I'm back from a firm that builds indexing and feeding units for one large maker of packaging machines. Its own price is cut every year, so it wants a cheaper housed AC servo motor that drives its units directly: no gearbox, brake or fan. The axes lie level, and nothing needs holding with the power off.

What they need:
- 10,000 motors a year, at a factory cost of no more than €170 each.
- 3.4 Nm continuous at stall, 11.5 Nm peak, 6,000 rpm. Continuous torque must still be 2.7 Nm at 3,000 rpm and 2 Nm at 6,000.
- Rotor inertia up to 1.8 kg cm².
- Their drive runs on 400 V AC (bus up to 640 V) and gives 19 A peak. It reads a resolver or a digital encoder, and one winding temperature sensor. Half a degree at the shaft is accurate enough.
- Hall at 40 °C, dust and splashes, IP54. The motor bolts to a 254 mm square aluminium plate.
- Shaft load 450 N across at mid-length and 180 N pushing in. Bearings to last 20,000 hours at 3,000 rpm.
- The mounting is fixed: 84 mm square face, four 7 mm holes on a 100 mm circle, pilot 80 j6 and 3 mm high, smooth shaft 19 k6 × 40 with an M6 centre thread.
- At most 165 mm from the mounting face to the back of the body (connectors may overhang), 140 mm from the underside to the top of the connectors, and 4 kg.
- Their cables end in M23 plugs, one for power and one for signals. They arrive from the front on some machines and from behind on others.
- Connectors get knocked off. Their fitters want to change a connector or the position sensor without touching the winding.

We are a motor works with eight people on this line, and none of them can be spared to wind or insert coils by hand. Tooling must pay for itself within three years.

## Design

**What the loads and the heat ask for**

Without a fan, stall torque is a heat problem. I allow the winding a rise of 100 K over the 40 °C hall, which stays inside class F. I assume 0.8 K/W from winding to air on the customer's plate, so the motor may lose 125 W in all.

The 450 N acts 20 mm ahead of the mounting face. With bearing centres 14 and 112.5 mm behind that face, the front bearing carries 450 × 132.5 / 98.5 = 605 N and the rear one 155 N.

**A rotor small enough to index quickly**

The rotor is 43 mm across and 58 mm long. At 3.4 Nm the shear in the gap is 3.4 / (2π × 0.0215² × 0.058) = 20 kPa. That is high for an unventilated motor, so the coils need a good path for their heat. A stator bore of 50 mm instead of 44 would ease this. But even shortened for equal torque, such a rotor has about (50/44)² × 1.6 = 2.1 kg cm², over the limit of 1.8.

Ten poles keep the yoke thin. The magnets are 20 bought neodymium arcs in two rows, glued to a laminated core under a 0.3 mm glass band. At 6,000 rpm each 6.4 g magnet pulls outward with 0.0064 × 0.0199 × 628² = 50 N, which puts about 10 MPa into the band. The running gap is 0.5 mm. A brass plate at each end gives metal to drill for balance.

**Coils that nobody winds by hand**

A distributed winding needs coils inserted and laced, and we have no hands for that. Its ends would also stand some 20 mm out of the stack on each side, against 4.5 mm here, and that extra copper adds heat but no torque. Single-tooth coils in a one-piece ring are shorter, but a winding needle must pass a slot opening of about 1.8 mm, and its lane costs copper.

So the stator is twelve separate one-tooth segments, each wound from outside with 39 turns of 0.65 mm wire. A bulb on one flank slides endwise into its neighbour and locks the ring.

Four coils in series make a phase. I estimate 0.74 Nm/A warm and 0.83 cold. Stall then takes 3.4 / 0.74 = 4.6 A, and the copper loses 3 × 4.6² × 1.84 Ω = 117 W, a rise of 94 K. The peak needs 11.5 / 0.74 = 15.5 A of the drive's 19, and the rest is margin for saturation. At 6,000 rpm the cold motor generates 0.83 / √3 × 628 = 301 V between lines, below the 400 V supply.

**Sheet thickness is set by 2 Nm at full speed**

Five pole pairs at 100 rev/s turn the stator's flux at 500 Hz. With 0.35 mm M270-35A sheet I estimate up to 65 W of iron loss and drag. That leaves 60 W for copper, and 3.4 × √(60/117) = 2.4 Nm. The cheaper 0.5 mm M400-50A would lose about 98 W and leave 1.6 Nm, which fails. The rotor's flux is steady, so its core does use the cheaper sheet.

**Insulation for a 640 V bus**

Each tooth is overmoulded with PPS-GF40, 1 mm thick on its flanks. Aramid paper folded over the coils puts two layers of 0.18 mm between neighbours. A ring board on the insulators' posts joins 24 soldered terminals in star. It orders the phases so that U, V, W turns the shaft clockwise, seen from the shaft end. Epoxy fills the stator and carries heat to the housing. The insulation has yet to be tested at 2 × 400 + 1,000 = 1,800 V.

**One casting from flange to rear joint**

An extruded tube with a separate front plate needs cheaper tools, but it adds a joint to seal and align between the bearing and the stator. At 10,000 a year I prefer one A380 die casting with flange, bearing hub and sleeve together. Slides hollow its corners, so that the mounting screws can be reached. Cast iron would add about 1.2 kg to castings of 0.75 kg and take the motor to 4.6 kg.

The housing is heated to 180 °C and shrunk onto the stator with 0.1 mm. The cold hoop stress is at most 0.1 / 78 × 71,000 = 91 MPa, and 0.04 mm of the fit remains at 100 °C. The stator rests on four stops, and noses on the insulators straddle them to set its angle.

A die-cast bell carries the rear bearing, the position sensor and both connectors. A flat die-cast cover closes it. Each spigot has an O-ring squeezed by 23%.

**Bearings that stay put when warm**

The front bearing is a sealed 6204, fixed between shoulders and two circlips, so it takes the 180 N push. With that push its equivalent load is at most 0.56 × 605 + 2 × 180 = 700 N. Its basic life is then (12.7 / 0.70)³ = 5,970 million turns, or 33,000 hours at 3,000 rpm. The aluminium seat is 0.02 mm tight cold but 0.016 mm loose at 100 °C, so the ring is also bonded. The bore's circlip is bevelled and wedges out end float.

The rear 6202 slides in its seat. A wave washer compressed by 1.3 mm at 63 N/mm preloads both bearings with about 80 N, and a tolerance ring stops the outer ring from creeping.

The C45 shaft sees about 20 MPa in bending at its worst groove. Taken as 20 mm thick throughout, it bows less than 0.01 mm between the bearings, against the 0.5 mm gap.

**Position sensor and connectors**

A digital encoder is finer than half a degree requires and costs several times as much as a resolver. I take a frameless size 15 resolver. Its rotor is clamped by a nut on the shaft's tail, and its stator by three screws with plain round clamps, so it can be turned to zero first.

Upright receptacles with their mated plugs would stand some 70 mm above the pad, about 155 mm in all. Angled M23 receptacles end at 124.3 mm. They swivel through 244°, so both can face forward or backward.

Cast-in leads would be cheaper, but a torn connector would then reach into the potting. Instead, phase and sensor sockets stand out of the resin into windows in the bell, and the resolver has its own. All three take latching plugs, which are reached through the open rear. The earth lead has a screwed lug.

**Order of assembly and service**

Segments are stacked, bonded, overmoulded and wound, then slid into a ring. The board is soldered on, and the stator is lowered into the hot housing and potted. The front bearing goes in from the front. The balanced rotor, with its rear bearing, is guided in from behind, and the bell follows. Then come resolver, zero setting, wired receptacles, plugs and cover. For service the cover comes off and the plugs are pulled.

**Check against the brief**

- Stall torque: to be tested. At 3.4 Nm I calculate a rise of 94 K, of the 100 K allowed. The 0.8 K/W is assumed, so a heat run must confirm it. A phase stopped at its crest loses 78 W, not 39; its own rise must be worked out before release.
- Peak torque and 6,000 rpm: to be tested. My 15.5 A is effective. If the drive's 19 A is a crest value, it gives only 19 / √2 × 0.74 = 9.9 Nm, and the coils need at least 46 turns, of thinner wire; the buyer must say which. The 301 V is without load, and the winding's drop must be added.
- Continuous torque at speed: estimated 3.0 Nm at 3,000 rpm and 2.4 Nm at 6,000; to be tested.
- Inertia: met. Core 0.65, magnets and band 0.52, shaft 0.23 and the rest 0.2 make 1.6 of 1.8 kg cm².
- Accuracy: to be tested. Resolvers of this kind err by about 0.2°.
- Shaft loads: met. Trebled for the notch, the 20 MPa becomes 60, against about 250 for C45 in fatigue. Bearing life: 33,000 hours in fatigue, of 20,000 asked; grease life must be calculated for the bearing's temperature, and is to be tested.
- IP54: to be tested. At the shaft it rests on the bearing's own seal, and the open recess before it can hold liquid if the shaft points up. The receptacles' hoods have no gasket in the model and need one.
- Mounting: met, 84 mm face, 7 mm holes on 100 mm, pilot 80 j6 × 3, shaft 19 k6 × 40 with M6.
- Length: met, 147.8 of 165 mm. Receptacles turned back reach 164 mm. Height: met, 124.3 of 140 mm. Mass: met, 3.39 of 4 kg.
- Cables from front or rear: met. To the side, each receptacle turns only outward, away from its neighbour.
- Replaceable connectors and sensor: met. A fault in the potted board scraps the stator.
- €170 and tooling payback: not costed. Parts, labour and tools must be priced before any die is ordered. The die castings, machine-wound segments, resolver and cheaper rotor sheet serve the price.

Two thermistors hang from the board, joined in series, so the drive reads them as one sensor. One sits between a U and a V coil, the other between a W and a U coil. With the first alone, W would rely on the drive's current limit at standstill. A phase stopped at its crest loses twice its usual share, so the heat run must also show that 3.4 Nm at standstill does not trip either of them.

design.py (build123d, millimetres) builds the pieces and their assembly, and ends with product, the parts list, where each made piece names the folder of its shop programs. Its other words: bodies: what moves as one, the first standing still; joins: how the copies of a body hold; joints: a tree, each at 0 in the pose drawn; after: joints that move first; holds_by: the pair that keeps a setting, or hand, or load; flexible: thin and springy; cables: drawn only; order: each copy with the way it comes from, and how far; show: about six seconds of the product at work; stands: false if it is held, hung or bolted down; mounted: what a wall, door or bench holds; in_place: wound, tied or threaded where it sits; yearly: how many are made in a year; spec: the ratings, loads, sizes and flows of such a product; drives: what moves each axis; tools: tool points with their payload. Part 1 of 2:

FILE: design.py
"""Brushless AC servo motor: 84 mm flange, two stacks, ten poles, resolver, two swivelling M23 connectors."""
import functools
import math

from build123d import *


# Round pieces are built along their own z, which points to the rear. Names that end in _AT count from the flange face.

# Mounting face: IEC 60072 flange FF100, pilot 80 j6, shaft 19 k6 x 40
FLANGE, FLANGE_T, FLANGE_R = 84, 7.5, 4
PILOT_D, PILOT_H = 80, 3
BOLT_CIRCLE, BOLT_HOLE = 100, 7
SHAFT_D, SHAFT_OUT = 19, 40
HALF = FLANGE / 2

# Die castings
STOCK, LEAD_IN, EDGE_BREAK, EDGE_R, BLEND_R = 0.5, 0.5, 0.3, 1, 1.5
DRAFT, CORE_DRAFT = 0.7, 2
RIB_T = 3

# Housing
HOUSING_L, FLAT_W, ROUND_D = 110.5, 50, 83.6
ROUND_AT, HOLLOW_R = 31, 7
RECESS_D, RECESS_AT = 54, 1
SHOULDER_D, HUB_D, HUB_AT, HUB_FOOT_D = 41, 55, 24, 61
POCKET_D, POCKET_AT, RIB_AT, RIBS, STOP_R = 70, 1, 19, 4, 9
CAST_BORE = (75.6, 77.55)  # front and rear end of the core
UNDERCUT, UNDERCUT_L = 0.2, 3.5  # at the foot of the stator's seat, so that the stack's sharp edge reaches its stops

# Bearings: bore, outside, width, outside of the inner ring
FRONT_BEARING, FRONT_BEARING_AT = (20, 47, 14, 28.6), 7
REAR_BEARING, REAR_BEARING_AT = (15, 35, 11, 21.4), 107
# The warm hub outgrows the front fit by 0.016 at 100 C. Retaining compound then holds the ring, at 3 MPa of its 10.
FRONT_SEAT_FIT, REAR_SEAT_PLAY = 0.02, 0.02  # N7 and bonded in front; H7 behind, where the outer ring slides
RING_GAP, RING_LAND, SEAL_T, SEAL_PRESS = 0.2, 3.2, 0.3, 0.1
SEAL_CREASE_D = 33
SHAFT_CLIP = (19, 1.3, 1.2, 2.6)  # DIN 471: groove diameter, groove width, thickness, radial width
# The bore's circlip is bevelled: it springs up the groove's slanted flank until it wedges the bearing on its shoulder, and takes up 0.3 of play.
BORE_CLIP_D, BORE_CLIP_T, BORE_CLIP_W, CLIP_BEVEL, CLIP_BEVEL_D = 49.5, 1.75, 4.4, 15, 46  # as seated
CLIP_GROOVE_D, CLIP_GROOVE_END = 50.6, FRONT_BEARING_AT + 0.25
WAVE_OD, WAVE_ID, WAVE_T, WAVE_FREE, WAVE_GAP, WAVE_PRESS, WAVES = 34.4, 27.6, 0.4, 3.3, 2, 0.2, 3
SLEEVE_D, SLEEVE_W, SLEEVE_T, SLEEVE_WAVES, SLEEVE_AT = 36.5, 8, 0.25, 24, REAR_BEARING_AT + 1.5  # tolerance ring

# Rear bell, from its joint face
BELL_L, EAR_T, SIDE_W, PAD_W, PAD_TOP = 33.5, 4, 34, 58, 43
CORNER_R, SIDE_ROOT, PAD_ROOT, FOOT_ROOT = 42, 36.5, 30, 34
BELL_SCREW_GRID, SCOOP_D, SCOOP_END = (74, 42.4), 8, 20
SPIGOT_D, SPIGOT_L, SPIGOT_ID, SPIGOT_PLAY = 78.5, 4.5, 71, 0.04
WEB_FROM, WEB_TO, ROOM_D = 2, 5, 73.4
REAR_HUB_D, TAIL_HOLE = 43, 27
WINDOW_IN, WINDOW_OUT, WINDOW_PLAY = 23, 32.2, 1  # round the stator's two sockets
CLAMP_R, CLAMP_ANGLES, BOSS_D = 21.5, (105, 225, 345), 7.5
EARTH_R, EARTH_ANGLE, LUG_ANGLE = 29, 195, 80
LEAD_HOLE, LEAD_HOLE_DEPTH = 19, 19
FOOT_CORE, SCREW_CORE = (4.8, 18), (2.5, 7.5)  # diameter and depth of the cored holes
CORD, GROOVE_W, GROOVE_DEPTH, GROOVE_FROM, RING_LEAD = 1.5, 2, 1.15, 1, 1.1  # O-rings of both spigots
BELL_RING_BORE, COVER_RING_BORE = 76, 71.5

# Cover, from its joint face
COVER_T, COVER_R = 3.8, 0.8
COVER_SPIGOT_D, COVER_SPIGOT_ID, COVER_WALL = 74, 68, 2.3
COVER_SCREW_GRID, COUNTERSINK_D = (40, 74.6), 6.72
PRY_W, PRY_H, PRY_FROM = 6, 1.2, 38.5  # notches for a screwdriver, above and below, outside the seal
COVER_AT = HOUSING_L + BELL_L

# Tapped holes: thread, tap drill, depth of thread, depth of drill. Those of cover and pad end 1.3 or more short of the sealed room.
BELL_TAP, COVER_TAP, CLAMP_TAP = (4, 3.3, 10, 12.5), (3, 2.5, 7, 8), (3, 2.5, 8, 9.5)
EARTH_TAP, PAD_TAP, SHAFT_TAP = (4, 3.3, 8, 10), (2.5, 2.05, 4.1, 4.8), (6, 5, 16, 21)
CLEAR_M3, CLEAR_M4 = 3.4, 4.5

# Stator: 12 segments, 39 turns of 0.65 wire a tooth, in five layers; 2.5 ohm between lines; 0.83 Nm/A cold, 0.74 with the magnets at 110 C
STATOR_D, STATOR_BORE, SHRINK_FIT = 78, 44, 0.1  # the hot housing keeps 0.04 of this fit
# Segments and rotor core are stacked to height, within half a sheet, and bonded under pressure. SHEETS is the nominal count, varnish included.
# The stator's flux turns at up to 500 Hz, so its sheet is thin; the rotor's flux is steady.
STACK_AT, SHEET, SHEETS, TEETH, FIRST_TOOTH = 34, 0.35, 166, 12, 150
STACK_L, SECTOR = SHEET * SHEETS, 360 / TEETH
TOOTH_W, SHOE_W, SHOE_TIP, SHOE_ROOT, YOKE_IN = 6.8, 9.6, 22.4, 23.5, 33
TONGUE_R, TONGUE_CIRCLE, TONGUE_OUT, TONGUE_PLAY = 1.1, 36.6, 0.7, 0.02  # a bulb on a neck, which locks the segments into a ring
LINER_T, LINER_END, CHEEK_H, CHEEK_DRAFT = 1, 1.4, 5, 0.15
INNER_CHEEK_W, OUTER_CHEEK_W, OUTER_CHEEK = 11.6, 16.9, 31.9
NOSE_W, NOSE_TIP_W, NOSE_T, NOSE_TO = 8.8, 6.4, 2.5, 37  # the noses straddle the housing's stops and clock the stator to 0.4 degrees
COIL_FROM, COIL_TO, COIL_END, WIRE_D = 24.5, 31.8, 4.5, 0.65
PAPER_T, PAPER_FROM, PAPER_LEG, PAPER_END = 0.18, 24, 3.4, 3
PIN_D, PIN_R, PIN_L, PIN_SUNK, PIN_BOSS_D = 1.2, 34.2, 8.1, 3.2, 3.4
COLLAR_D, COLLAR_T, WRAP_H, POST_D, POST_H = 2, 0.4, 0.7, 2.4, 2.5
BOARD_D, BOARD_BORE, BOARD_T, BOARD_PLAY = 74, 46, 1.6, 0.2  # play of its holes over the pins
PIN_STEP = SECTOR / 2
CHEEK_AT = STACK_AT + STACK_L + CHEEK_H
BOARD_AT = CHEEK_AT + POST_H
POTTING_AT = 104  # 2 over the terminals' tips and 2 short of the bell's seat, so that the level may stray by 1.5
PTC_D, PTC_L, PTC_R, PTC_LEAD_D, PTC_PITCH, PTC_WALL = 2.6, 3.8, 27, 0.5, 1.8, 0.5
# Terminals are counted round the ring, two a tooth. Each phase lists its own in the current's order, from the socket to the star point:
# a coil lies between the first two, a track of the board between the next two, and so on.
# The phases stand in the order of the socket's poles. Fed U, V, W, the shaft turns clockwise, seen from the drive end (IEC 60034-8).
WINDING = {"V": (22, 23, 21, 20, 8, 9, 11, 10), "W": (0, 1, 3, 2, 13, 12, 14, 15), "U": (5, 4, 6, 7, 19, 18, 16, 17)}

# Keyed, latching plugs inside the bell: poles, pitch, width, height of the socket, depth of its mouth, length of the plug's grip
PHASE_PLUG, SENSOR_PLUG, RESOLVER_PLUG = (3, 5, 6, 14, 8, 7), (2, 5, 6, 14, 8, 7), (6, 1.5, 4, 6.5, 4, 4)
SOCKET_R, POWER_ANGLE, SIGNAL_ANGLE = 26.7, FIRST_TOOTH - PIN_STEP, FIRST_TOOTH - 5 * PIN_STEP  # each over a slot between two phases
SOCKET_WALL, SOCKET_PLAY, SOCKET_KEY, TAIL_PIN_D, TAIL_OUT = 0.8, 0.05, 1, 1.1, 0.8
CATCH_H, CATCH_L, CATCH_ARM_T = 0.5, 2, 0.8

# Rotor
CORE_D, CORE_BORE, CORE_FIT = 37, 22, 0.04
CORE_SHEET, CORE_SHEETS = 0.5, 116
CORE_L = CORE_SHEET * CORE_SHEETS
POLES, MAGNET_T, MAGNET_ARC, GLUE, BAND_T = 10, 2.7, 32, 0.03, 0.3
MAGNET_L, KEY_W, KEY_H, VENT_D, VENT_R = 28.7, 1, 1, 3, 14.6
PLATE_D, PLATE_T = 41, 3.04
MAGNET_R = CORE_D / 2 + MAGNET_T
MAGNET_ROWS = (STACK_AT, STACK_AT + CORE_L - MAGNET_L)  # the gap between the two rows takes the stack's tolerance

# Shaft
JOURNAL_FIT, COLLAR_SHAFT_D, REAR_COLLAR_D, SPACER_D = 0.01, 25, 19, 13.5
RELIEF_W, RELIEF_DEPTH = 1.1, 0.25
TAIL_D, TAIL_AT, THREAD_D, THREAD_PITCH, THREAD_AT, NECK_D, END_AT = 9.5, 135.7, 6, 1, 137.5, 4.6, 144.6
CENTRE_D, CENTRE_BORE, CENTRE_DEPTH = 9.6, 6.4, 5  # DIN 332 D, M6
TAIL_CENTRE_DEPTH = 2.5

# Resolver, size 15
RESOLVER_D, RESOLVER_BACK_D, RESOLVER_BORE, RESOLVER_ROTOR_D, RESOLVER_HUB = 36.8, 34, 20.6, 20, 9.53
RESOLVER_AT, RESOLVER_L, RESOLVER_STEP, RESOLVER_PLAY = 122, 16, 8, 0.04
RESOLVER_SOCKET_R, RESOLVER_SOCKET_Z, RESOLVER_SOCKET_ANGLE = 16, 11.5, 45
CLAMP_D, CLAMP_T, CLAMP_BITE = 8.6, 1.21, 0.2  # the resolver's step stands so far out of the hub
NUT_FLATS, NUT_H, NUT_FLANGE_D, NUT_FLANGE_T = 10, 6, 14.2, 1.1  # DIN 6923 M6
REAR_HUB_TOP = RESOLVER_AT + RESOLVER_STEP - CLAMP_BITE - HOUSING_L

# Connectors, M23 x 1; heights from the top of the gasket, lengths from the swivel's axis
PLUG_AT, PLUG_Y = 125, 15.5
BASE_W, BASE_T, BASE_R, BASE_GRID, BASE_HOLE = 25.7, 2.3, 3, 19.8, 2.7
TURRET_D, TURRET_H, FLUTE_D, NECK_OD, SWIVEL_GAP = 24.4, 10, 4.9, 24, 0.3
SWIVEL_D, SWIVEL_H, SWIVEL_RING_H, RISER_D, WAY_D = 21, 15.5, 13.7, 16, 16.6
SNAP_W, SNAP_T, SNAP_H = 1.1, 0.7, 11.2
BARREL_D, BARREL_H, BARREL_L, BARREL_RING = 23, 25.5, 39, 26.3
POWER_TURNS, SIGNAL_TURNS = 7, 10
HOOD_L, HOOD_TOP, HOOD_R, HOOD_EDGE = 23.5, 38.8, 12.7, 1.8
HOOD_FACETS = [(HOOD_R + 1, TURRET_H), (HOOD_R + 1, 25), (10.3, 34.2), (4.5, HOOD_TOP + 1)]
HOOD_SKIRT = [(-HOOD_L, 25), (-3.5, 25), (HOOD_R + 1, 11.5)]
HOOD_SEAT, HOOD_PLAY = 17, 0.05
ARCH_W, ARCH_TOP, ARCH_FLOOR, ARCH_X, ARCH_RIM, ARCH_RIM_H = 7.8, 35.5, 9.3, -11.8, 1, 0.4
LATCH_L, LATCH_W, LATCH_OUTLINE = 6, 27.6, [(-16, 20.5), (-7, 20.5), (-7, 27.5), (-16, 35)]
CUP_D, CUP_ID, CUP_DEPTH = 21, 19.4, 10
POWER_PINS = {"V": (2.8, 0), "U": (0, -4.9), "W": (-2.8, 0), "earth": (0, 4.9)}
SPARE_GRID = (9.2, 8.4)
SIGNAL_RING, SIGNAL_INNER_RING, SIGNAL_BOSS_D = 6.2, 2.2, 8
# The insert's chambers go on past the crimps: 2 of wall and 6 of creepage lie between a phase and the shell.
CONTACT_END, INSERT_L = 24, 28  # from the mouth
POWER_CONTACT, SIGNAL_CONTACT = (2, 2.8, 2), (1, 1.6, 4)  # pin, crimp barrel, tip behind the mouth
BOND_W, BOND_T, BOND_FROM, BOND_L, BOND_PRESS = 1.8, 0.3, 14, 10, 0.2  # the spring from the earth pin to the shell
BARREL_RING_BORE, SWIVEL_RING_BORE = 21, 18.5
GASKET_D, GASKET_T, GASKET_SQUEEZE = 23, 0.5, 0.1
POWER_LEAD, SIGNAL_LEAD, LEAD_BEND = 1.8, 1, 6
BASE_Z = HALF + PAD_TOP + GASKET_T
SWIVEL_RANGE, SWIVEL_ASIDE = (-32, 212), 90  # with the neighbour turned aside; at each end the shell meets it

LUG_T, LUG_L, LUG_BARREL, WASHER_T, SPRING_WASHER_T = 0.8, 14, 3.4, 0.8, 0.5  # spring washers as pressed flat
LABEL, LABEL_AT = (60, 32, 0.1), 62

UP = (Align.CENTER, Align.CENTER, Align.MIN)


def slope(degrees):
    return math.tan(math.radians(degrees))


def polar(radius, degrees):
    return radius * math.cos(math.radians(degrees)), radius * math.sin(math.radians(degrees))


def grid(across, up):
    return [(i * across / 2, j * up / 2) for i, j in ((1, 1), (-1, 1), (-1, -1), (1, -1))]


def outline(corners, plane=Plane.XY):
    """A closed sketch through corners (u, v); a third number rounds that corner."""
    with BuildSketch() as sketch:
        with BuildLine():
            Polyline(*dict.fromkeys((round(c[0], 9), round(c[1], 9)) for c in corners), close=True)
        make_face()
        for u, v, radius in (c for c in corners if len(c) == 3):
            fillet(sketch.vertices().sort_by_distance((u, v, 0))[0], radius)
    face = sketch.face()
    return plane * (face if face.normal_at().Z > 0 else -face)


def half_section(corners):
    """Corners (radius, z), to be revolved about z."""
    return outline(corners, Plane.XZ)


def annulus(outer, inner, z=0):
    with BuildSketch(Plane.XY.offset(z)) as sketch:
        Circle(outer / 2)
        Circle(inner / 2, mode=Mode.SUBTRACT)
    return sketch.sketch


@functools.cache
def tapped_hole(thread, drill, thread_depth, drill_depth):
    """A blind tapped hole, from z = 0 downward, with the drill's point."""
    with BuildPart() as hole:
        revolve(half_section([(0, 0), (thread / 2, 0), (thread / 2, -thread_depth), (drill / 2, -thread_depth),
                              (drill / 2, -drill_depth), (0, -drill_depth - 0.3 * drill)]), Axis.Z)
    return hole.part


# ---------------------------------------------------------------- housing

SEAT_R, SEAT_END = (FRONT_BEARING[1] - FRONT_SEAT_FIT) / 2, FRONT_BEARING_AT + FRONT_BEARING[2]
PILOT_TURNED = [(PILOT_D / 2 - LEAD_IN, -PILOT_H), (PILOT_D / 2, LEAD_IN - PILOT_H), (PILOT_D / 2, 0)]
FRONT_BORED = [(RECESS_D / 2 + EDGE_BREAK, -PILOT_H), (RECESS_D / 2, EDGE_BREAK - PILOT_H), (RECESS_D / 2, RECESS_AT),
               (SEAT_R + LEAD_IN, RECESS_AT), (SEAT_R, RECESS_AT + LEAD_IN), (SEAT_R, SEAT_END), (SHOULDER_D / 2, SEAT_END), (SHOULDER_D / 2, HUB_AT + 1)]
REAR_BORED = [(SPIGOT_D / 2 + LEAD_IN, HOUSING_L), (SPIGOT_D / 2, HOUSING_L - RING_LEAD), (SPIGOT_D / 2, HOUSING_L - SPIGOT_L - 0.2),
              (STATOR_D / 2, HOUSING_L - SPIGOT_L - 1.7), (STATOR_D / 2, STACK_AT + UNDERCUT_L), (STATOR_D / 2 + UNDERCUT, STACK_AT + 0.5),
              (STATOR_D / 2 + UNDERCUT, STACK_AT), (POCKET_D / 2 - 1, STACK_AT)]


def clip_flank(diameter):
    """The circlip's bevel, and the flank of its groove, from their foot out to that diameter."""
    foot = FRONT_BEARING_AT - BORE_CLIP_T
    return [(CLIP_BEVEL_D / 2, foot), (diameter / 2, foot + (diameter - CLIP_BEVEL_D) / 2 * slope(CLIP_BEVEL))]


def cross_section():
    """Four flats, with a hollow corner behind each mounting hole."""
    flat = FLAT_W / 2
    quarter = [(HALF, flat, EDGE_R), (flat, flat, HOLLOW_R), (flat, HALF, EDGE_R)]
    half = quarter + [(-v, u, r) for u, v, r in quarter]
    return outline(half + [(-u, -v, r) for u, v, r in half], Plane.XY.offset(-STOCK))


@functools.cache
def housing_skin():
    corner, root, rear = HALF * math.sqrt(2), POCKET_D / 2, HOUSING_L + STOCK
    with BuildPart() as skin:
        extrude(cross_section(), rear + STOCK)
        revolve(half_section([(0, ROUND_AT - 1.5), (ROUND_D / 2, ROUND_AT, 2), (ROUND_D / 2, rear), (0, rear)]), Axis.Z)
        roots = skin.edges(Select.NEW).filter_by_position(Axis.Z, FLANGE_T, HOUSING_L)
        fillet(roots, EDGE_R)
        with BuildPart():
            with BuildSketch(Plane.XY.offset(-STOCK)):
                RectangleRounded(FLANGE, FLANGE, FLANGE_R)
            extrude(amount=FLANGE_T + 2)
            revolve(half_section([(0, -STOCK), (corner, -STOCK), (corner, FLANGE_T - 0.3), (root, FLANGE_T + 0.3), (0, FLANGE_T + 0.3)]),
                    Axis.Z, mode=Mode.INTERSECT)
        with BuildSketch(Plane.XY.offset(-STOCK)):
            Circle(PILOT_D / 2 + STOCK + 0.1)
        extrude(amount=-PILOT_H, taper=CORE_DRAFT)
    return skin.part


@functools.cache
def housing_front_core():
    recess, seat, front = RECESS_D / 2 - STOCK, FRONT_BEARING[1] / 2 - STOCK, -PILOT_H - STOCK
    with BuildPart() as core:
        revolve(half_section([(0, front), (recess + 0.1, front), (recess - 0.2, RECESS_AT - STOCK, STOCK), (seat + 0.25, RECESS_AT - STOCK),
                              (seat - 0.35, SEAT_END - STOCK, STOCK), (0, SEAT_END - STOCK)]), Axis.Z)
    return core.part


@functools.cache
def housing_rear_core():
    """The bore and the pocket round the hub; four stops behind the hollow corners, and four ribs, are left standing."""
    hole, hub, wall, rear = SHOULDER_D / 2 - STOCK, HUB_D / 2, CAST_BORE[0] / 2, HOUSING_L + STOCK
    with BuildPart() as core:
        revolve(half_section([(0, SEAT_END - STOCK), (hole - 0.2, SEAT_END - STOCK), (hole + 0.1, HUB_AT), (hub, HUB_AT, EDGE_R),
                              (hub + (HUB_AT - POCKET_AT) * slope(CORE_DRAFT), POCKET_AT + 4, BLEND_R), (HUB_FOOT_D / 2, POCKET_AT, BLEND_R),
                              (wall, POCKET_AT, EDGE_R), (CAST_BORE[1] / 2, rear), (0, rear)]), Axis.Z)
        with BuildSketch(Plane.XY.offset(POCKET_AT - 1)):
            with PolarLocations(POCKET_D / 2 + STOP_R - 1, 4, 45):
                Circle(STOP_R)
        extrude(amount=STACK_AT + STOCK - POCKET_AT + 1, taper=CORE_DRAFT, mode=Mode.SUBTRACT)
        with BuildSketch(Plane.XY.offset(POCKET_AT - 1)):
            with PolarLocations((hub + wall) / 2, RIBS):
                Rectangle(wall - hub + 3, RIB_T + 0.5)
        extrude(amount=RIB_AT - POCKET_AT + 1, taper=CORE_DRAFT, mode=Mode.SUBTRACT)
    return core.part


@functools.cache
def housing_casting():
    with BuildPart() as casting:
        add(housing_skin())
        add([housing_front_core(), housing_rear_core()], mode=Mode.SUBTRACT)
    return casting.part


@functools.cache
def make_housing():
    front, rear = -PILOT_H - 1, HOUSING_L + 1
    with BuildPart() as housing:
        add(housing_casting())
        revolve(half_section([(0, front), (FLANGE, front), (FLANGE, 0), *PILOT_TURNED[::-1], *FRONT_BORED, *REAR_BORED[::-1],
                              (FLANGE, HOUSING_L), (FLANGE, rear), (0, rear)]), Axis.Z, mode=Mode.SUBTRACT)
        flange = housing.faces().filter_by(Plane.XY).sort_by(Axis.Z)[1]
        chamfer(flange.outer_wire().edges(), EDGE_BREAK)
        revolve(half_section([*clip_flank(CLIP_GROOVE_D), (CLIP_GROOVE_D / 2, CLIP_GROOVE_END), (CLIP_BEVEL_D / 2, CLIP_GROOVE_END)]), Axis.Z, mode=Mode.SUBTRACT)
        with BuildSketch():
            with PolarLocations(BOLT_CIRCLE / 2, 4, 45):
                Circle(BOLT_HOLE / 2)
        extrude(amount=FLANGE_T + 1, mode=Mode.SUBTRACT)
        with Locations(*[(u, v, HOUSING_L) for u, v in grid(*BELL_SCREW_GRID)]):
            add(tapped_hole(*BELL_TAP), mode=Mode.SUBTRACT)
    return housing.part


# ---------------------------------------------------------------- rear bell and cover

def spigot_turned(bore):
    """The spigot for that bore, from its tip to the joint face."""
    radius = (bore - SPIGOT_PLAY) / 2
    return [(radius - 0.4, -SPIGOT_L), (radius, 0.4 - SPIGOT_L), (radius, 0)]


def spigot_groove(bore):
    return annulus(bore + 1, bore - 2 * GROOVE_DEPTH, -GROOVE_FROM)


REAR_SEAT_R = (REAR_BEARING[1] + REAR_SEAT_PLAY) / 2
REAR_SEAT_END = REAR_BEARING_AT + REAR_BEARING[2] + WAVE_GAP - HOUSING_L
RESOLVER_SEAT_R, RESOLVER_SEAT = (RESOLVER_D + RESOLVER_PLAY) / 2, RESOLVER_AT - HOUSING_L
BEARING_BORED = [(REAR_SEAT_R + LEAD_IN, -SPIGOT_L), (REAR_SEAT_R, LEAD_IN - SPIGOT_L), (REAR_SEAT_R, REAR_SEAT_END),
                 (TAIL_HOLE / 2, REAR_SEAT_END), (TAIL_HOLE / 2, RESOLVER_SEAT + 1)]
RESOLVER_BORED = [(COVER_SPIGOT_D / 2 + LEAD_IN, BELL_L), (COVER_SPIGOT_D / 2, BELL_L - RING_LEAD), (COVER_SPIGOT_D / 2, BELL_L - SPIGOT_L - 0.5),
                  (ROOM_D / 2, BELL_L - SPIGOT_L - 1.5), (ROOM_D / 2, REAR_HUB_TOP), (RESOLVER_SEAT_R + EDGE_BREAK, REAR_HUB_TOP),
                  (RESOLVER_SEAT_R, REAR_HUB_TOP - EDGE_BREAK), (RESOLVER_SEAT_R, RESOLVER_SEAT), (TAIL_HOLE / 2 - 0.5, RESOLVER_SEAT)]
SLEEVE_GROOVE = (SLEEVE_AT - HOUSING_L - 0.1, SLEEVE_AT - HOUSING_L + SLEEVE_W + 0.1)
STATOR_SOCKETS = [(PHASE_PLUG, POWER_ANGLE), (SENSOR_PLUG, SIGNAL_ANGLE)]
PLUG_PLACES = [(side * PLUG_Y, PLUG_AT - HOUSING_L) for side in (-1, 1)]
PAD_SCREWS = [(u + du, z + dz) for u, z in PLUG_PLACES for du, dz in grid(BASE_GRID, BASE_GRID)]


def socket_length(poles, pitch, *_):
    return poles * pitch + 2 * SOCKET_WALL


def bell_section(top_w, top_root, top, radius):
    """Narrow side flats, a foot and a top flat, joined by four arcs."""
    side, foot = SIDE_W / 2, FLAT_W / 2
    with BuildSketch() as section:
        with BuildLine():
            Polyline((0, -HALF), (foot, -HALF), (foot, -FOOT_ROOT))
            RadiusArc((foot, -FOOT_ROOT), (SIDE_ROOT, -side), -CORNER_R)
            Polyline((SIDE_ROOT, -side), (HALF, -side), (HALF, side), (SIDE_ROOT, side))
            RadiusArc((SIDE_ROOT, side), (top_w / 2, top_root), -CORNER_R)
            Polyline((top_w / 2, top_root), (top_w / 2, top), (0, top))
            mirror(about=Plane.YZ)
        make_face()
        fillet([v for v in section.vertices() if abs(v.X) > 1], radius)
    return section.sketch


@functools.cache
def bell_scoops():
    """Room for the four screw heads behind the ears; it opens toward the sides."""
    u, v = BELL_SCREW_GRID[0] / 2, BELL_SCREW_GRID[1] / 2
    with BuildPart() as scoops:
        with BuildPart(mode=Mode.PRIVATE) as scoop:
            revolve(half_section([(0, EAR_T), (SCOOP_D / 2, EAR_T), (SCOOP_D / 2, SCOOP_END, EDGE_R), (0, SCOOP_END + 0.5)]), Axis.Z)
        with Locations(*grid(2 * u, 2 * v)):
            add(scoop.part)
    return scoops.part


@functools.cache
def bell_skin():
    with BuildPart() as skin:
        extrude(Pos(0, 0, -STOCK) * bell_section(PAD_W, PAD_ROOT, PAD_TOP + STOCK + 0.3, EDGE_R), BELL_L + 2 * STOCK, taper=DRAFT)
        with BuildSketch(Plane.XY.offset(-STOCK)):
            RectangleRounded(FLANGE, FLAT_W, EDGE_R)
        extrude(amount=EAR_T + STOCK, taper=DRAFT)
        with BuildSketch(Plane.XY.offset(-STOCK)):
            Circle(SPIGOT_D / 2 + STOCK)
        extrude(amount=-SPIGOT_L, taper=CORE_DRAFT)
    return skin.part


@functools.cache
def bell_front_core():
    tip, seat, hub = -SPIGOT_L - STOCK, REAR_BEARING[1] / 2 - STOCK, REAR_HUB_D / 2
    with BuildPart() as core:
        revolve(half_section([(0, tip), (seat + 0.2, tip), (seat - 0.35, REAR_SEAT_END - STOCK, STOCK), (0, REAR_SEAT_END - STOCK)]), Axis.Z)
        revolve(half_section([(hub - 0.4, tip), (SPIGOT_ID / 2 + 0.4, tip), (SPIGOT_ID / 2, WEB_FROM, EDGE_R), (hub, WEB_FROM, EDGE_R)]), Axis.Z)
        with BuildSketch(Plane.XY.offset(-STOCK)):
            with Locations(*grid(*COVER_SCREW_GRID)[2:]):
                Circle(FOOT_CORE[0] / 2)
        extrude(amount=FOOT_CORE[1], taper=CORE_DRAFT)
    return core.part


@functools.cache
def bell_rear_core():
    hole, seat, hub, wall = TAIL_HOLE / 2 - STOCK, RESOLVER_D / 2 - STOCK, REAR_HUB_D / 2, ROOM_D / 2 - 0.15
    floor, top, rear = REAR_SEAT_END - STOCK, REAR_HUB_TOP + STOCK, BELL_L + STOCK
    with BuildPart() as core:
        revolve(half_section([(0, top), (hub, top), (hub + (top - WEB_TO) * slope(CORE_DRAFT), WEB_TO, EDGE_R),
                              (wall - (rear - WEB_TO) * slope(CORE_DRAFT / 2), WEB_TO, EDGE_R), (wall, rear), (0, rear)]), Axis.Z)
        # Bosses for the resolver's clamps and the earth screw; all but the one under the pad stand on a rib
        with BuildSketch(Plane.XY.offset(WEB_TO - 1)):
            with Locations(*[polar(CLAMP_R, a) for a in CLAMP_ANGLES], polar(EARTH_R, EARTH_ANGLE)):
                Circle(BOSS_D / 2 + 0.6)
        extrude(amount=top - WEB_TO + 1, taper=CORE_DRAFT, mode=Mode.SUBTRACT)
        with BuildSketch(Plane.XY.offset(WEB_TO - 1)):
            with Locations(*[Rot(0, 0, a) * Pos((hub + wall) / 2, 0) for a in (*CLAMP_ANGLES[1:], EARTH_ANGLE)]):
                Rectangle(wall - hub + 2, RIB_T + 0.5)
        extrude(amount=top - WEB_TO - 2, taper=CORE_DRAFT, mode=Mode.SUBTRACT)
        revolve(half_section([(0, floor), (hole - 0.2, floor), (hole + 0.1, RESOLVER_SEAT + STOCK), (seat - 0.3, RESOLVER_SEAT + STOCK, STOCK),
                              (seat + 0.2, top), (0, top)]), Axis.Z)
        # Windows for the phase socket and the thermistors' socket
        with BuildSketch(Plane.XY.offset(WEB_TO)):
            for plug, angle in STATOR_SOCKETS:
                with Locations(Rot(0, 0, angle) * Pos((WINDOW_IN + WINDOW_OUT) / 2, 0)):
                    RectangleRounded(WINDOW_OUT - WINDOW_IN, socket_length(*plug) + 2 * WINDOW_PLAY, BLEND_R)
        extrude(amount=WEB_FROM - WEB_TO, taper=CORE_DRAFT)
        with BuildSketch(Plane.XY.offset(rear)):
            with Locations(*grid(*COVER_SCREW_GRID)):
                Circle(SCREW_CORE[0] / 2)
        extrude(amount=-SCREW_CORE[1], taper=CORE_DRAFT / 2)
    return core.part


@functools.cache
def bell_lead_holes():
    with BuildPart() as holes:
        with BuildSketch(Plane.XZ.offset(-PAD_TOP - 1)):
            with Locations(*PLUG_PLACES):
                Circle(LEAD_HOLE / 2)
        extrude(amount=LEAD_HOLE_DEPTH, taper=CORE_DRAFT)
    return holes.part


@functools.cache
def bell_casting():
    with BuildPart() as casting:
        add(bell_skin())
        add([bell_scoops(), bell_front_core(), bell_rear_core()], mode=Mode.SUBTRACT)
        add(bell_lead_holes(), mode=Mode.SUBTRACT)
    return casting.part


def make_rear_bell():
    front, rear = -SPIGOT_L - 1, BELL_L + 1
    with BuildPart() as bell:
        add(bell_casting())
        revolve(half_section([(0, front), (FLANGE, front), (FLANGE, 0), *spigot_turned(SPIGOT_D)[::-1], *BEARING_BORED, (0, RESOLVER_SEAT + 1)]),
                Axis.Z, mode=Mode.SUBTRACT)
        revolve(half_section([(0, rear), (FLANGE, rear), (FLANGE, BELL_L), *RESOLVER_BORED, (0, RESOLVER_SEAT)]), Axis.Z, mode=Mode.SUBTRACT)
        extrude(spigot_groove(SPIGOT_D), -GROOVE_W, mode=Mode.SUBTRACT)
        extrude(annulus(SLEEVE_D, TAIL_HOLE, SLEEVE_GROOVE[0]), SLEEVE_GROOVE[1] - SLEEVE_GROOVE[0], mode=Mode.SUBTRACT)
        with BuildSketch():
            with Locations(*grid(*BELL_SCREW_GRID)):
                Circle(CLEAR_M4 / 2)
        extrude(amount=EAR_T + 1, mode=Mode.SUBTRACT)
        with Locations(*[(u, v, BELL_L) for u, v in grid(*COVER_SCREW_GRID)]):
            add(tapped_hole(*COVER_TAP), mode=Mode.SUBTRACT)
        with Locations(*[(*polar(CLAMP_R, a), REAR_HUB_TOP) for a in CLAMP_ANGLES]):
            add(tapped_hole(*CLAMP_TAP), mode=Mode.SUBTRACT)
        with Locations((*polar(EARTH_R, EARTH_ANGLE), REAR_HUB_TOP)):
            add(tapped_hole(*EARTH_TAP), mode=Mode.SUBTRACT)
        # Connector pad
        with Locations((0, PAD_TOP + 1, BELL_L / 2)):
            Box(FLANGE, 2, 2 * BELL_L, mode=Mode.SUBTRACT)
        with Locations(*[Location((u, PAD_TOP, z), (-90, 0, 0)) for u, z in PAD_SCREWS]):
            add(tapped_hole(*PAD_TAP), mode=Mode.SUBTRACT)
    return bell.part


@functools.cache
def cover_notches():
    with BuildPart() as notches:
        with BuildSketch(Plane.XY.offset(-STOCK)):
            with PolarLocations(PRY_FROM + PRY_W / 2, 2, 90):
                RectangleRounded(PRY_W, PRY_W, EDGE_R)
        extrude(amount=PRY_H + STOCK, taper=2 * CORE_DRAFT)
    return notches.part


@functools.cache
def cover_casting():
    tip, inside, floor = -SPIGOT_L - STOCK, COVER_SPIGOT_ID / 2, COVER_T - COVER_WALL
    with BuildPart() as casting:
        with BuildSketch(Plane.XY.offset(-STOCK)):
            add(bell_section(FLAT_W, FOOT_ROOT, HALF, COVER_R + EDGE_R))
            offset(amount=-0.3)
        extrude(amount=COVER_T + STOCK, taper=CORE_DRAFT)
        fillet(casting.edges().group_by(Axis.Z)[-1], COVER_R)
        with BuildSketch(Plane.XY.offset(-STOCK)):
            Circle(COVER_SPIGOT_D / 2 + STOCK)
        extrude(amount=-SPIGOT_L, taper=CORE_DRAFT)
        revolve(half_section([(0, tip), (inside, tip), (inside - 0.5, floor, BLEND_R), (0, floor)]), Axis.Z, mode=Mode.SUBTRACT)
        add(cover_notches(), mode=Mode.SUBTRACT)
    return casting.part


def make_cover():
    front = -SPIGOT_L - 1
    with BuildPart() as cover:
        add(cover_casting())
        revolve(half_section([(0, front), (FLANGE, front), (FLANGE, 0), *spigot_turned(COVER_SPIGOT_D)[::-1], (0, -SPIGOT_L)]), Axis.Z, mode=Mode.SUBTRACT)
        extrude(spigot_groove(COVER_SPIGOT_D), -GROOVE_W, mode=Mode.SUBTRACT)
        with Locations(*[(u, v, COVER_T) for u, v in grid(*COVER_SCREW_GRID)]):
            CounterSinkHole(CLEAR_M3 / 2, COUNTERSINK_D / 2, counter_sink_angle=90)
    return cover.part


# ---------------------------------------------------------------- stator

def sector(degrees, inset=0):
    """A wedge about x, its flanks moved in by inset."""
    apex = inset / math.sin(math.radians(degrees / 2))
    return outline([(apex, 0), (apex + HALF, -HALF * slope(degrees / 2)), (apex + HALF, HALF * slope(degrees / 2))])


@functools.cache
def segment_section():
    slot = [(0, SHOE_W / 2), (SHOE_TIP, SHOE_W / 2, 0.3), (SHOE_ROOT, TOOTH_W / 2, 0.5), (YOKE_IN, TOOTH_W / 2, 0.3), (YOKE_IN, HALF), (0, HALF)]
    with BuildSketch() as section:
        add(annulus(STATOR_D + SHRINK_FIT, STATOR_BORE))
        add(sector(SECTOR), mode=Mode.INTERSECT)
        add([outline(slot), outline([(u, -v, *r) for u, v, *r in slot])], mode=Mode.SUBTRACT)
        with Locations(Rot(0, 0, SECTOR / 2) * Pos(TONGUE_CIRCLE, TONGUE_OUT)):
            Circle(TONGUE_R)
        with Locations(Rot(0, 0, -SECTOR / 2) * Pos(TONGUE_CIRCLE, TONGUE_OUT)):
            Circle(TONGUE_R + TONGUE_PLAY, mode=Mode.SUBTRACT)
    return section.sketch


def make_stator_lamination():
    with BuildPart() as lamination:
        extrude(segment_section(), SHEET)
    return lamination.part


PIN_PLACES = [polar(PIN_R, side * PIN_STEP / 2) for side in (-1, 1)]


def round_the_tooth(start, width, overhang, radius):
    with BuildSketch(Plane.YZ.offset(start)) as sketch:
        with Locations((0, STACK_L / 2)):
            RectangleRounded(width, STACK_L + 2 * overhang, radius)
    return sketch.sketch


@functools.cache
def insulator_skin():
    """A sleeve round the tooth and a cheek on each side of the coil; a nose in front; behind, a boss for the terminals with a post for the board."""
    inner, outer, top = INNER_CHEEK_W / 2, OUTER_CHEEK_W / 2, STACK_L + CHEEK_H
    with BuildPart() as skin:
        for half in ([(SHOE_TIP, 0), (SHOE_TIP + 0.1, inner), (COIL_FROM - 0.1, inner), (COIL_FROM, 0)],
                     [(OUTER_CHEEK, 0), (OUTER_CHEEK + CHEEK_DRAFT, outer), (YOKE_IN + 0.3, outer), (YOKE_IN + 0.45, 0)]):
            extrude(outline(half + [(u, -v) for u, v in half[2:0:-1]], Plane.XY.offset(-CHEEK_H)), top + CHEEK_H)
        u, v = PIN_PLACES[1]
        back, side = u + PIN_BOSS_D / 2, v + PIN_BOSS_D / 2
        extrude(outline([(YOKE_IN, -side), (back, -side, 1.2), (back + 0.1, 0), (back, side, 1.2), (YOKE_IN, side)], Plane.XY.offset(STACK_L)), CHEEK_H)
        roof = [(side, top), (outer + 1, top - 0.3), (outer + 1, 0.3 - CHEEK_H)]
        extrude(outline([*roof, (0, -CHEEK_H), *[(-u, v) for u, v in roof[::-1]]], Plane.YZ), HALF, mode=Mode.INTERSECT)
        extrude(round_the_tooth(SHOE_ROOT, TOOTH_W + 2 * LINER_T, LINER_END, LINER_END), YOKE_IN - SHOE_ROOT)
        with BuildPart():
            nose = [(0, 0.2 - CHEEK_H), (NOSE_TIP_W / 2, 0.3 - CHEEK_H), (NOSE_W / 2, NOSE_T - CHEEK_H - 0.5), (NOSE_W / 2, NOSE_T - CHEEK_H), (0, NOSE_T - CHEEK_H + 0.1)]
            extrude(outline(nose + [(-v, z) for v, z in nose[-2:0:-1]], Plane.YZ), HALF)
            extrude(outline([(YOKE_IN, -NOSE_W), (NOSE_TO - 0.1, -NOSE_W), (NOSE_TO + 0.1, 0), (NOSE_TO - 0.1, NOSE_W), (YOKE_IN, NOSE_W)]), -CHEEK_H, mode=Mode.INTERSECT)
        with BuildSketch(Plane.XY.offset(top)):
            with Locations((u, 0)):
                Circle(POST_D / 2)
        extrude(amount=POST_H, taper=CORE_DRAFT)
    return skin.part


def make_tooth_insulator():
    with BuildPart() as insulator:
        add(insulator_skin())
        extrude(segment_section(), STACK_L, mode=Mode.SUBTRACT)
        with BuildSketch(Plane.XY.offset(STACK_L + CHEEK_H)):
            with Locations(*PIN_PLACES):
                Circle(PIN_D / 2)
        extrude(amount=-PIN_SUNK, mode=Mode.SUBTRACT)
    return insulator.part


PIN_PROFILE = [(0, -PIN_SUNK), (PIN_D / 2 - 0.2, -PIN_SUNK), (PIN_D / 2, 0.3 - PIN_SUNK), (PIN_D / 2, 0), (COLLAR_D / 2, 0), (COLLAR_D / 2, COLLAR_T),
               (PIN_D / 2, COLLAR_T), (PIN_D / 2, PIN_L - PIN_SUNK - 0.2), (PIN_D / 2 - 0.2, PIN_L - PIN_SUNK), (0, PIN_L - PIN_SUNK)]


def make_terminal_pin():
    """Its foot is knurled, and is moulded into the insulator."""
    with BuildPart() as pin:
        revolve(half_section(PIN_PROFILE), Axis.Z)
    return pin.part


@functools.cache
def make_coil():
    # Start and finish are wrapped round the two terminals. The turns of one tooth are drawn as one body
    wrap, rise = STACK_L + CHEEK_H + COLLAR_T, COIL_TO - 0.6
    with BuildPart() as coil:
        extrude(round_the_tooth(COIL_FROM, OUTER_CHEEK_W - 0.5, COIL_END, COIL_END + 1), COIL_TO - COIL_FROM)
        extrude(sector(SECTOR, PAPER_T), 2 * STACK_L, both=True, mode=Mode.INTERSECT)
        extrude(round_the_tooth(SHOE_ROOT, TOOTH_W + 2 * LINER_T, LINER_END, LINER_END), YOKE_IN - SHOE_ROOT, mode=Mode.SUBTRACT)
        for u, v in PIN_PLACES:
            with BuildLine():
                FilletPolyline((rise, v, STACK_L + LINER_END + 1), (rise, v, wrap + WRAP_H / 2), (u - PIN_D / 2 - 0.2, v, wrap + WRAP_H / 2), radius=0.8)
            with BuildSketch(Plane((rise, v, STACK_L + LINER_END + 1))):
                Circle(WIRE_D / 2)
            sweep()
            extrude(Pos(u, v) * annulus(PIN_D + 2 * WIRE_D, PIN_D + 0.03, wrap), WRAP_H)
    return coil.part


def make_phase_paper(over=0):
    """Aramid paper: its short leg is stuck on the outer cheek and lies under the coil, and its long leg is folded over the wound coil's flank.
    So two layers part neighbouring coils, and the way from a coil to the bare yoke is 7 long. over: a margin all round."""
    flank, lean = slope(SECTOR / 2), CHEEK_DRAFT / (OUTER_CHEEK_W / 2)
    fold = OUTER_CHEEK / (1 - lean * flank)
    tip = fold * flank - PAPER_LEG
    with BuildPart() as paper:
        with BuildSketch():
            with BuildLine():
                Polyline((PAPER_FROM, PAPER_FROM * flank), (fold, fold * flank), (OUTER_CHEEK + lean * tip, tip))
                offset(amount=PAPER_T, side=Side.RIGHT, kind=Kind.INTERSECTION)
            make_face()
            if over:
                offset(amount=over, kind=Kind.INTERSECTION)
        extrude(amount=STACK_L / 2 + PAPER_END, both=True)
    return paper.part


def pole_places(poles, pitch, *_):
    return [(0, (n - (poles - 1) / 2) * pitch) for n in range(poles)]


def socket_mouth(plug, play):
    """The section that plug and socket share; one corner is cut off, as the key."""
    u, v = plug[2] / 2 - SOCKET_WALL - play, socket_length(*plug) / 2 - SOCKET_WALL - play
    return outline([(u, v), (SOCKET_KEY - u, v), (-u, v - SOCKET_KEY), (-u, -v), (u, -v)])


def socket_block(plug):
    with BuildSketch() as block:
        RectangleRounded(plug[2], socket_length(*plug), SOCKET_WALL)
    return block.sketch


def make_socket(plug, tails=True):
    # The contacts, which stand in its mouth, are one body with it and show only as solder tails
    _, _, width, height, depth, _ = plug
    with BuildPart() as socket:
        extrude(socket_block(plug), height)
        extrude(Pos(0, 0, height) * socket_mouth(plug, 0), -depth, mode=Mode.SUBTRACT)
        extrude(outline([(width / 2, height - CATCH_L), (width / 2 + CATCH_H, height - CATCH_L), (width / 2, height)], Plane.XZ), width / 4, both=True)
        if tails:
            with BuildSketch():
                with Locations(*pole_places(*plug)):
                    Circle(TAIL_PIN_D / 2)
            extrude(amount=-BOARD_T - TAIL_OUT)
    return socket.part


def make_plug(plug):
    """Built in its socket's coordinates: nose, grip, and a latch that hooks under the socket's catch."""
    _, _, width, height, depth, grip = plug
    wall, hook, top = width / 2, height - CATCH_L - SOCKET_PLAY, height + grip
    inner = wall + CATCH_H + SOCKET_PLAY
    outer = inner + CATCH_ARM_T
    with BuildPart() as body:
        extrude(Pos(0, 0, height) * socket_block(plug), grip)
        extrude(Pos(0, 0, height) * socket_mouth(plug, SOCKET_PLAY), SOCKET_PLAY - depth)
        extrude(outline([(wall, top), (wall, top - 1), (inner, top - 1), (inner, hook), (wall + SOCKET_PLAY, hook), (inner, hook - 1.5),
                         (outer, hook - 1.5), (outer, top)], Plane.XZ), width / 4, both=True)
    return body.part


PTC_LEADS = [(side * PTC_PITCH / 2, 0) for side in (-1, 1)]


def bead(margin):
    """The thermistor's half section, hanging from z = 0."""
    radius, tip = PTC_D / 2 + margin, -PTC_L - margin
    return half_section([(0, 0), (0, tip), (radius, tip, radius - 0.1), (radius, 0)])


def make_thermistor():
    with BuildPart() as thermistor:
        revolve(bead(0), Axis.Z)
        with BuildSketch():
            with Locations(*PTC_LEADS):
                Circle(PTC_LEAD_D / 2)
        extrude(amount=BOARD_T)
    return thermistor.part


def make_thermistor_cap():
    """Reinforced insulation between the winding and the sensor circuit. It reaches from the board into the hollow between two phases' coils."""
    with BuildPart() as cap:
        revolve(bead(PTC_WALL), Axis.Z)
        revolve(bead(0), Axis.Z, mode=Mode.SUBTRACT)
    return cap.part


def station(z, turn=0):
    """A place on the motor's axis, in the housing's coordinates."""
    return Pos(0, 0, z) * Rot(0, 0, turn)


def terminal_angle(n):
    return FIRST_TOOTH + (n - 0.5) * PIN_STEP


SEGMENTS = [station(STACK_AT, FIRST_TOOTH + k * SECTOR) for k in range(TEETH)]
TERMINALS = [station(CHEEK_AT, terminal_angle(n)) * Pos(PIN_R, 0) for n in range(2 * TEETH)]
PAPERS = [place * Pos(0, 0, STACK_L / 2) * Rot(flip, 0, 0) for place in SEGMENTS for flip in (0, 180)]
PHASE_SOCKET, SENSOR_SOCKET = (station(BOARD_AT + BOARD_T, angle) * Pos(SOCKET_R, 0) for _, angle in STATOR_SOCKETS)
# The first lies between a U and a V coil, the second between a W and a U coil; the board joins them in series
THERMISTORS = [station(BOARD_AT, angle) * Pos(PTC_R, 0) for angle in (SIGNAL_ANGLE, SIGNAL_ANGLE - 4 * PIN_STEP)]


def spots(place, points):
    """Where these points of a placed part lie across the motor's axis."""
    return [tuple((place * Pos(*point)).position)[:2] for point in points]


# The board's parts: the diameter of their pins, and where these stand
BOARD_PINS = {"terminals": (PIN_D, [polar(PIN_R, terminal_angle(n)) for n in range(2 * TEETH)]),
              "phase socket": (TAIL_PIN_D, spots(PHASE_SOCKET, pole_places(*PHASE_PLUG))),
              "sensor socket": (TAIL_PIN_D, spots(SENSOR_SOCKET, pole_places(*SENSOR_PLUG))),
              "thermistors": (PTC_LEAD_D, [spot for place in THERMISTORS for spot in spots(place, PTC_LEADS)])}


def make_connection_board():
    """It lies on the insulators' posts, joins the twelve coils in star, and carries both thermistors and both sockets."""
    with BuildPart() as board:
        with BuildSketch():
            add(annulus(BOARD_D, BOARD_BORE))
            for diameter, places in BOARD_PINS.values():
                with Locations(*places):
                    Circle((diameter + BOARD_PLAY) / 2, mode=Mode.SUBTRACT)
        extrude(amount=BOARD_T)
    return board.part


def make_potting():
    """Resin is poured under vacuum, round an expanding mandrel in the stator's bore, until it covers the board and the terminals."""
    with BuildPart() as potting:
        revolve(half_section([(STATOR_BORE / 2 + 0.1, HUB_AT - 1), (HUB_D / 2 - 0.2, HUB_AT - 1), (HUB_D / 2 - 0.2, POCKET_AT - 0.5),
                              (CAST_BORE[0] / 2 + 0.3, POCKET_AT - 0.5), (CAST_BORE[0] / 2 + 0.3, ROUND_AT), (STATOR_D / 2, STACK_AT - 1), (STATOR_D / 2, POTTING_AT),
                              (STATOR_BORE / 2 + 0.1, POTTING_AT)]), Axis.Z)
        add(make_housing(), mode=Mode.SUBTRACT)
        extrude(annulus(FLANGE, 2 * (TONGUE_CIRCLE - 2 * TONGUE_R), STACK_AT), STACK_L, mode=Mode.SUBTRACT)
        extrude(annulus(BOARD_D, BOARD_BORE, BOARD_AT), BOARD_T, mode=Mode.SUBTRACT)
        stack, cap = extrude(segment_section(), STACK_L, mode=Mode.PRIVATE), revolve(bead(PTC_WALL), Axis.Z, mode=Mode.PRIVATE)
        for piece, places in ((stack, SEGMENTS), (insulator_skin(), SEGMENTS), (make_coil(), SEGMENTS), (make_terminal_pin(), TERMINALS),
                              (make_phase_paper(0.03), PAPERS[::2]), (make_phase_paper(0.02), PAPERS[1::2]), (cap, THERMISTORS),
                              (make_socket(PHASE_PLUG), [PHASE_SOCKET]), (make_socket(SENSOR_PLUG), [SENSOR_SOCKET])):
            with Locations(*places):
                add(piece, mode=Mode.SUBTRACT)
        # Solder in the coils' wraps
        with Locations(*[place * Pos(0, 0, COLLAR_T) for place in TERMINALS]):
            Cylinder(PIN_D / 2 + 0.05, WRAP_H, align=UP, mode=Mode.SUBTRACT)
    return potting.part


# ---------------------------------------------------------------- rotor

CORE_FROM, CORE_TO = STACK_AT - PLATE_T, STACK_AT + CORE_L + PLATE_T + 1.2
# Steps of the shaft: diameter, from, to
SHAFT_STEPS = [(SHAFT_D + JOURNAL_FIT, -SHAFT_OUT, 0), (FRONT_BEARING[0] + JOURNAL_FIT, 0, SEAT_END), (COLLAR_SHAFT_D, SEAT_END, CORE_FROM),
               (CORE_BORE + CORE_FIT, CORE_FROM, CORE_TO), (REAR_COLLAR_D, CORE_TO, REAR_BEARING_AT),
               (REAR_BEARING[0] + JOURNAL_FIT, REAR_BEARING_AT, REAR_BEARING_AT + REAR_BEARING[2] + 0.5),
               (SPACER_D, REAR_BEARING_AT + REAR_BEARING[2] + 0.5, RESOLVER_AT), (TAIL_D, RESOLVER_AT, TAIL_AT), (THREAD_D, TAIL_AT, END_AT)]
SHAFT_CHAMFER, THREAD_CHAMFER = 0.5, 0.6
SHAFT_FRONT = [p for d, a, b in SHAFT_STEPS[:3] for p in ((d / 2 - SHAFT_CHAMFER, a), (d / 2, a + SHAFT_CHAMFER), (d / 2, b))]
SHAFT_REAR = [p for d, a, b in SHAFT_STEPS[3:] for c in [THREAD_CHAMFER if d == THREAD_D else SHAFT_CHAMFER] for p in ((d / 2, a), (d / 2, b - c), (d / 2 - c, b))]
# The circlip's groove, reliefs for the grinding wheel, and the thread's relief: diameter, from, to
SHAFT_GROOVES = [(SHAFT_CLIP[0], FRONT_BEARING_AT - SHAFT_CLIP[1], FRONT_BEARING_AT),
                 (FRONT_BEARING[0] - 2 * RELIEF_DEPTH, SEAT_END - RELIEF_W, SEAT_END),
                 (CORE_BORE - 2 * RELIEF_DEPTH, CORE_FROM, CORE_FROM + RELIEF_W),
                 (REAR_BEARING[0] - 2 * RELIEF_DEPTH, REAR_BEARING_AT, REAR_BEARING_AT + RELIEF_W),
                 (TAIL_D - 2 * RELIEF_DEPTH, RESOLVER_AT, RESOLVER_AT + RELIEF_W), (NECK_D, TAIL_AT, THREAD_AT)]

def make_shaft():
    cone = (CENTRE_D - CENTRE_BORE) / 2 / slope(30)
    with BuildPart() as shaft:
        revolve(half_section([(0, -SHAFT_OUT), *SHAFT_FRONT, *SHAFT_REAR, (TAIL_CENTRE_DEPTH * slope(30), END_AT),
                              (0, END_AT - TAIL_CENTRE_DEPTH)]), Axis.Z)
        for diameter, start, end in SHAFT_GROOVES:
            extrude(annulus(CORE_D, diameter, start), end - start, mode=Mode.SUBTRACT)
        with Locations(Location((0, 0, -SHAFT_OUT), (180, 0, 0))):
            add(tapped_hole(*SHAFT_TAP), mode=Mode.SUBTRACT)
        revolve(Pos(0, 0, -SHAFT_OUT) * half_section([(0, 0), (CENTRE_D / 2, 0), (CENTRE_BORE / 2, cone), (CENTRE_BORE / 2, CENTRE_DEPTH),
                                                      (0, CENTRE_DEPTH + 0.3 * CENTRE_BORE)]), Axis.Z, mode=Mode.SUBTRACT)
    return shaft.part


def make_rotor_lamination():
    with BuildPart() as lamination:
        with BuildSketch():
            add(annulus(CORE_D, CORE_BORE))
            with PolarLocations(CORE_D / 2, POLES, 180 / POLES):
                RectangleRounded(2 * KEY_H, KEY_W, 0.3)
            with PolarLocations(VENT_R, POLES):
                Circle(VENT_D / 2, mode=Mode.SUBTRACT)
        extrude(amount=CORE_SHEET)
    return lamination.part


def make_magnet():
    with BuildPart() as magnet:
        with BuildSketch():
            add(annulus(2 * MAGNET_R, CORE_D + 2 * GLUE))
            add(sector(MAGNET_ARC), mode=Mode.INTERSECT)
        extrude(amount=MAGNET_L)
    return magnet.part


def make_magnet_band():
    with BuildPart() as band:
        extrude(annulus(2 * (MAGNET_R + BAND_T), 2 * MAGNET_R + GLUE), CORE_L)
    return band.part


def make_balance_plate():
    # Each rotor is balanced by drilling into its two plates; those holes differ from one to the next and are left out
    with BuildPart() as plate:
        extrude(annulus(PLATE_D, CORE_BORE), PLATE_T)
    return plate.part


# ---------------------------------------------------------------- bearings, clips, seals

def make_inner_ring(bore, outside, width, ring):
    with BuildPart() as inner:
        extrude(annulus(ring, bore), width)
    return inner.part


def make_outer_ring(bore, outside, width, ring):
    # Balls and cage, and the rear bearing's shields, are one body with this ring
    with BuildPart() as outer:
        extrude(annulus(outside, outside - 2 * RING_LAND), width)
        extrude(annulus(outside - 2 * RING_LAND, ring + 2 * RING_GAP, SEAL_T), width - 2 * SEAL_T)
    return outer.part


def make_bearing_seal(bore, outside, width, ring):
    """The bearing's own seal: it sits in the outer ring, and its lip rubs on the inner one."""
    with BuildPart() as seal:
        extrude(annulus(outside - 2 * RING_LAND + SEAL_PRESS, ring - SEAL_PRESS), SEAL_T)
        crease = SEAL_CREASE_D / 2
        revolve(half_section([(crease - SEAL_T / 2, 0), (crease + SEAL_T / 2, 0), (crease, SEAL_T / 2)]), Axis.Z, mode=Mode.SUBTRACT)
    return seal.part


def make_bore_circlip():
    rim, front = BORE_CLIP_D / 2, FRONT_BEARING_AT - BORE_CLIP_T
    with BuildPart() as clip:
        with BuildSketch():
            Circle(rim)
            with Locations((-1, 0)):
                Circle(rim - BORE_CLIP_W + 1, mode=Mode.SUBTRACT)
            with Locations(polar(rim - 3.5, 166), polar(rim - 3.5, 194)):
                Circle(2.9)
                Circle(1.25, mode=Mode.SUBTRACT)
            add(sector(16), rotation=180, mode=Mode.SUBTRACT)
        extrude(amount=BORE_CLIP_T)
        revolve(half_section([*[(r, z - front) for r, z in clip_flank(CLIP_GROOVE_D)], (CLIP_GROOVE_D / 2, 0)]), Axis.Z, mode=Mode.SUBTRACT)
    return clip.part


def make_shaft_circlip():
    groove, _, thickness, width = SHAFT_CLIP
    with BuildPart() as clip:
        with BuildSketch():
            with Locations((0.6, 0)):
                Circle(groove / 2 + width - 0.6)
            with Locations(polar(groove / 2 + 2, 165), polar(groove / 2 + 2, 195)):
                Circle(1.9)
                Circle(1, mode=Mode.SUBTRACT)
            Circle(groove / 2, mode=Mode.SUBTRACT)
            add(sector(13), rotation=180, mode=Mode.SUBTRACT)
        extrude(amount=thickness)
    return clip.part


def make_wave_washer():
    # At 63 N/mm it preloads both bearings with 80 N. Drawn just higher than its gap, not at its free height
    rise, steps = WAVE_GAP + WAVE_PRESS - WAVE_T, 12
    with BuildPart() as washer:
        for wave in range(WAVES):
            sections = []
            for step in range(steps + 1):
                z = rise * math.sin(math.pi * step / steps) ** 2
                strip = half_section([(WAVE_ID / 2, z), (WAVE_OD / 2, z), (WAVE_OD / 2, z + WAVE_T), (WAVE_ID / 2, z + WAVE_T)])
                sections.append(Rot(0, 0, (wave + step / steps) * 360 / WAVES) * strip)
            loft(sections)
    return washer.part


def make_tolerance_ring():
    """A slit, corrugated band: it keeps the rear outer ring from creeping round, and lets it slide as the shaft warms."""
    bore, pitch = REAR_BEARING[1] / 2, 360 / SLEEVE_WAVES
    wave = ((bore, -0.5), (bore, -0.35), (SLEEVE_D / 2 - SLEEVE_T, -0.15), (SLEEVE_D / 2 - SLEEVE_T, 0.15), (bore, 0.35))
    line = [(radius, (n + part) * pitch) for n in range(SLEEVE_WAVES - 1) for radius, part in wave]
    with BuildPart() as ring:
        extrude(outline([polar(r, a) for r, a in line] + [polar(r + SLEEVE_T, a) for r, a in line[::-1]]), SLEEVE_W)
    return ring.part


def make_o_ring(bore):
    with BuildPart() as ring:
        Torus((bore + CORD) / 2, CORD / 2)
    return ring.part


# ---------------------------------------------------------------- resolver

RESOLVER_SOCKET = Plane((*polar(RESOLVER_SOCKET_R, RESOLVER_SOCKET_ANGLE), RESOLVER_SOCKET_Z), x_dir=(0, 0, 1), z_dir=(*polar(1, RESOLVER_SOCKET_ANGLE), 0)).location


def make_resolver_stator():
    with BuildPart() as stator:
        revolve(half_section([(TAIL_HOLE / 2, 0), (RESOLVER_D / 2 - LEAD_IN, 0), (RESOLVER_D / 2, LEAD_IN), (RESOLVER_D / 2, RESOLVER_STEP),
                              (RESOLVER_BACK_D / 2, RESOLVER_STEP), (RESOLVER_BACK_D / 2, RESOLVER_L, EDGE_R), (TAIL_HOLE / 2, RESOLVER_L),
                              (RESOLVER_BORE / 2, RESOLVER_L - 2), (RESOLVER_BORE / 2, 2)]), Axis.Z)
        add(RESOLVER_SOCKET * make_socket(RESOLVER_PLUG, tails=False))
    return stator.part


def make_resolver_rotor():
    with BuildPart() as rotor:
        extrude(annulus(SPACER_D, RESOLVER_HUB), RESOLVER_L)
        extrude(annulus(RESOLVER_ROTOR_D, SPACER_D, 1.5), RESOLVER_L - 3)
    return rotor.part


def make_resolver_clamp():
    # Its toe bears on the resolver's step, and it tips until its heel bears on the boss. Drawn level
    with BuildPart() as clamp:
        extrude(annulus(CLAMP_D, CLEAR_M3 - 0.2), CLAMP_T)
    return clamp.part


# ---------------------------------------------------------------- connectors

MOUTH = Plane.YZ.offset(-BARREL_L).location * Pos(0, BARREL_H)
BARREL_AXIS = Axis((0, 0, BARREL_H), (1, 0, 0))


def snap_groove():
    return annulus(SWIVEL_D + SNAP_W, SWIVEL_D - 2 * SNAP_W, SNAP_H - 0.05)


def make_snap_ring():
    with BuildPart() as ring:
        extrude(annulus(SWIVEL_D + SNAP_W - 0.1, SWIVEL_D - SNAP_W), SNAP_T)
        extrude(sector(24), SNAP_T, mode=Mode.SUBTRACT)
    return ring.part
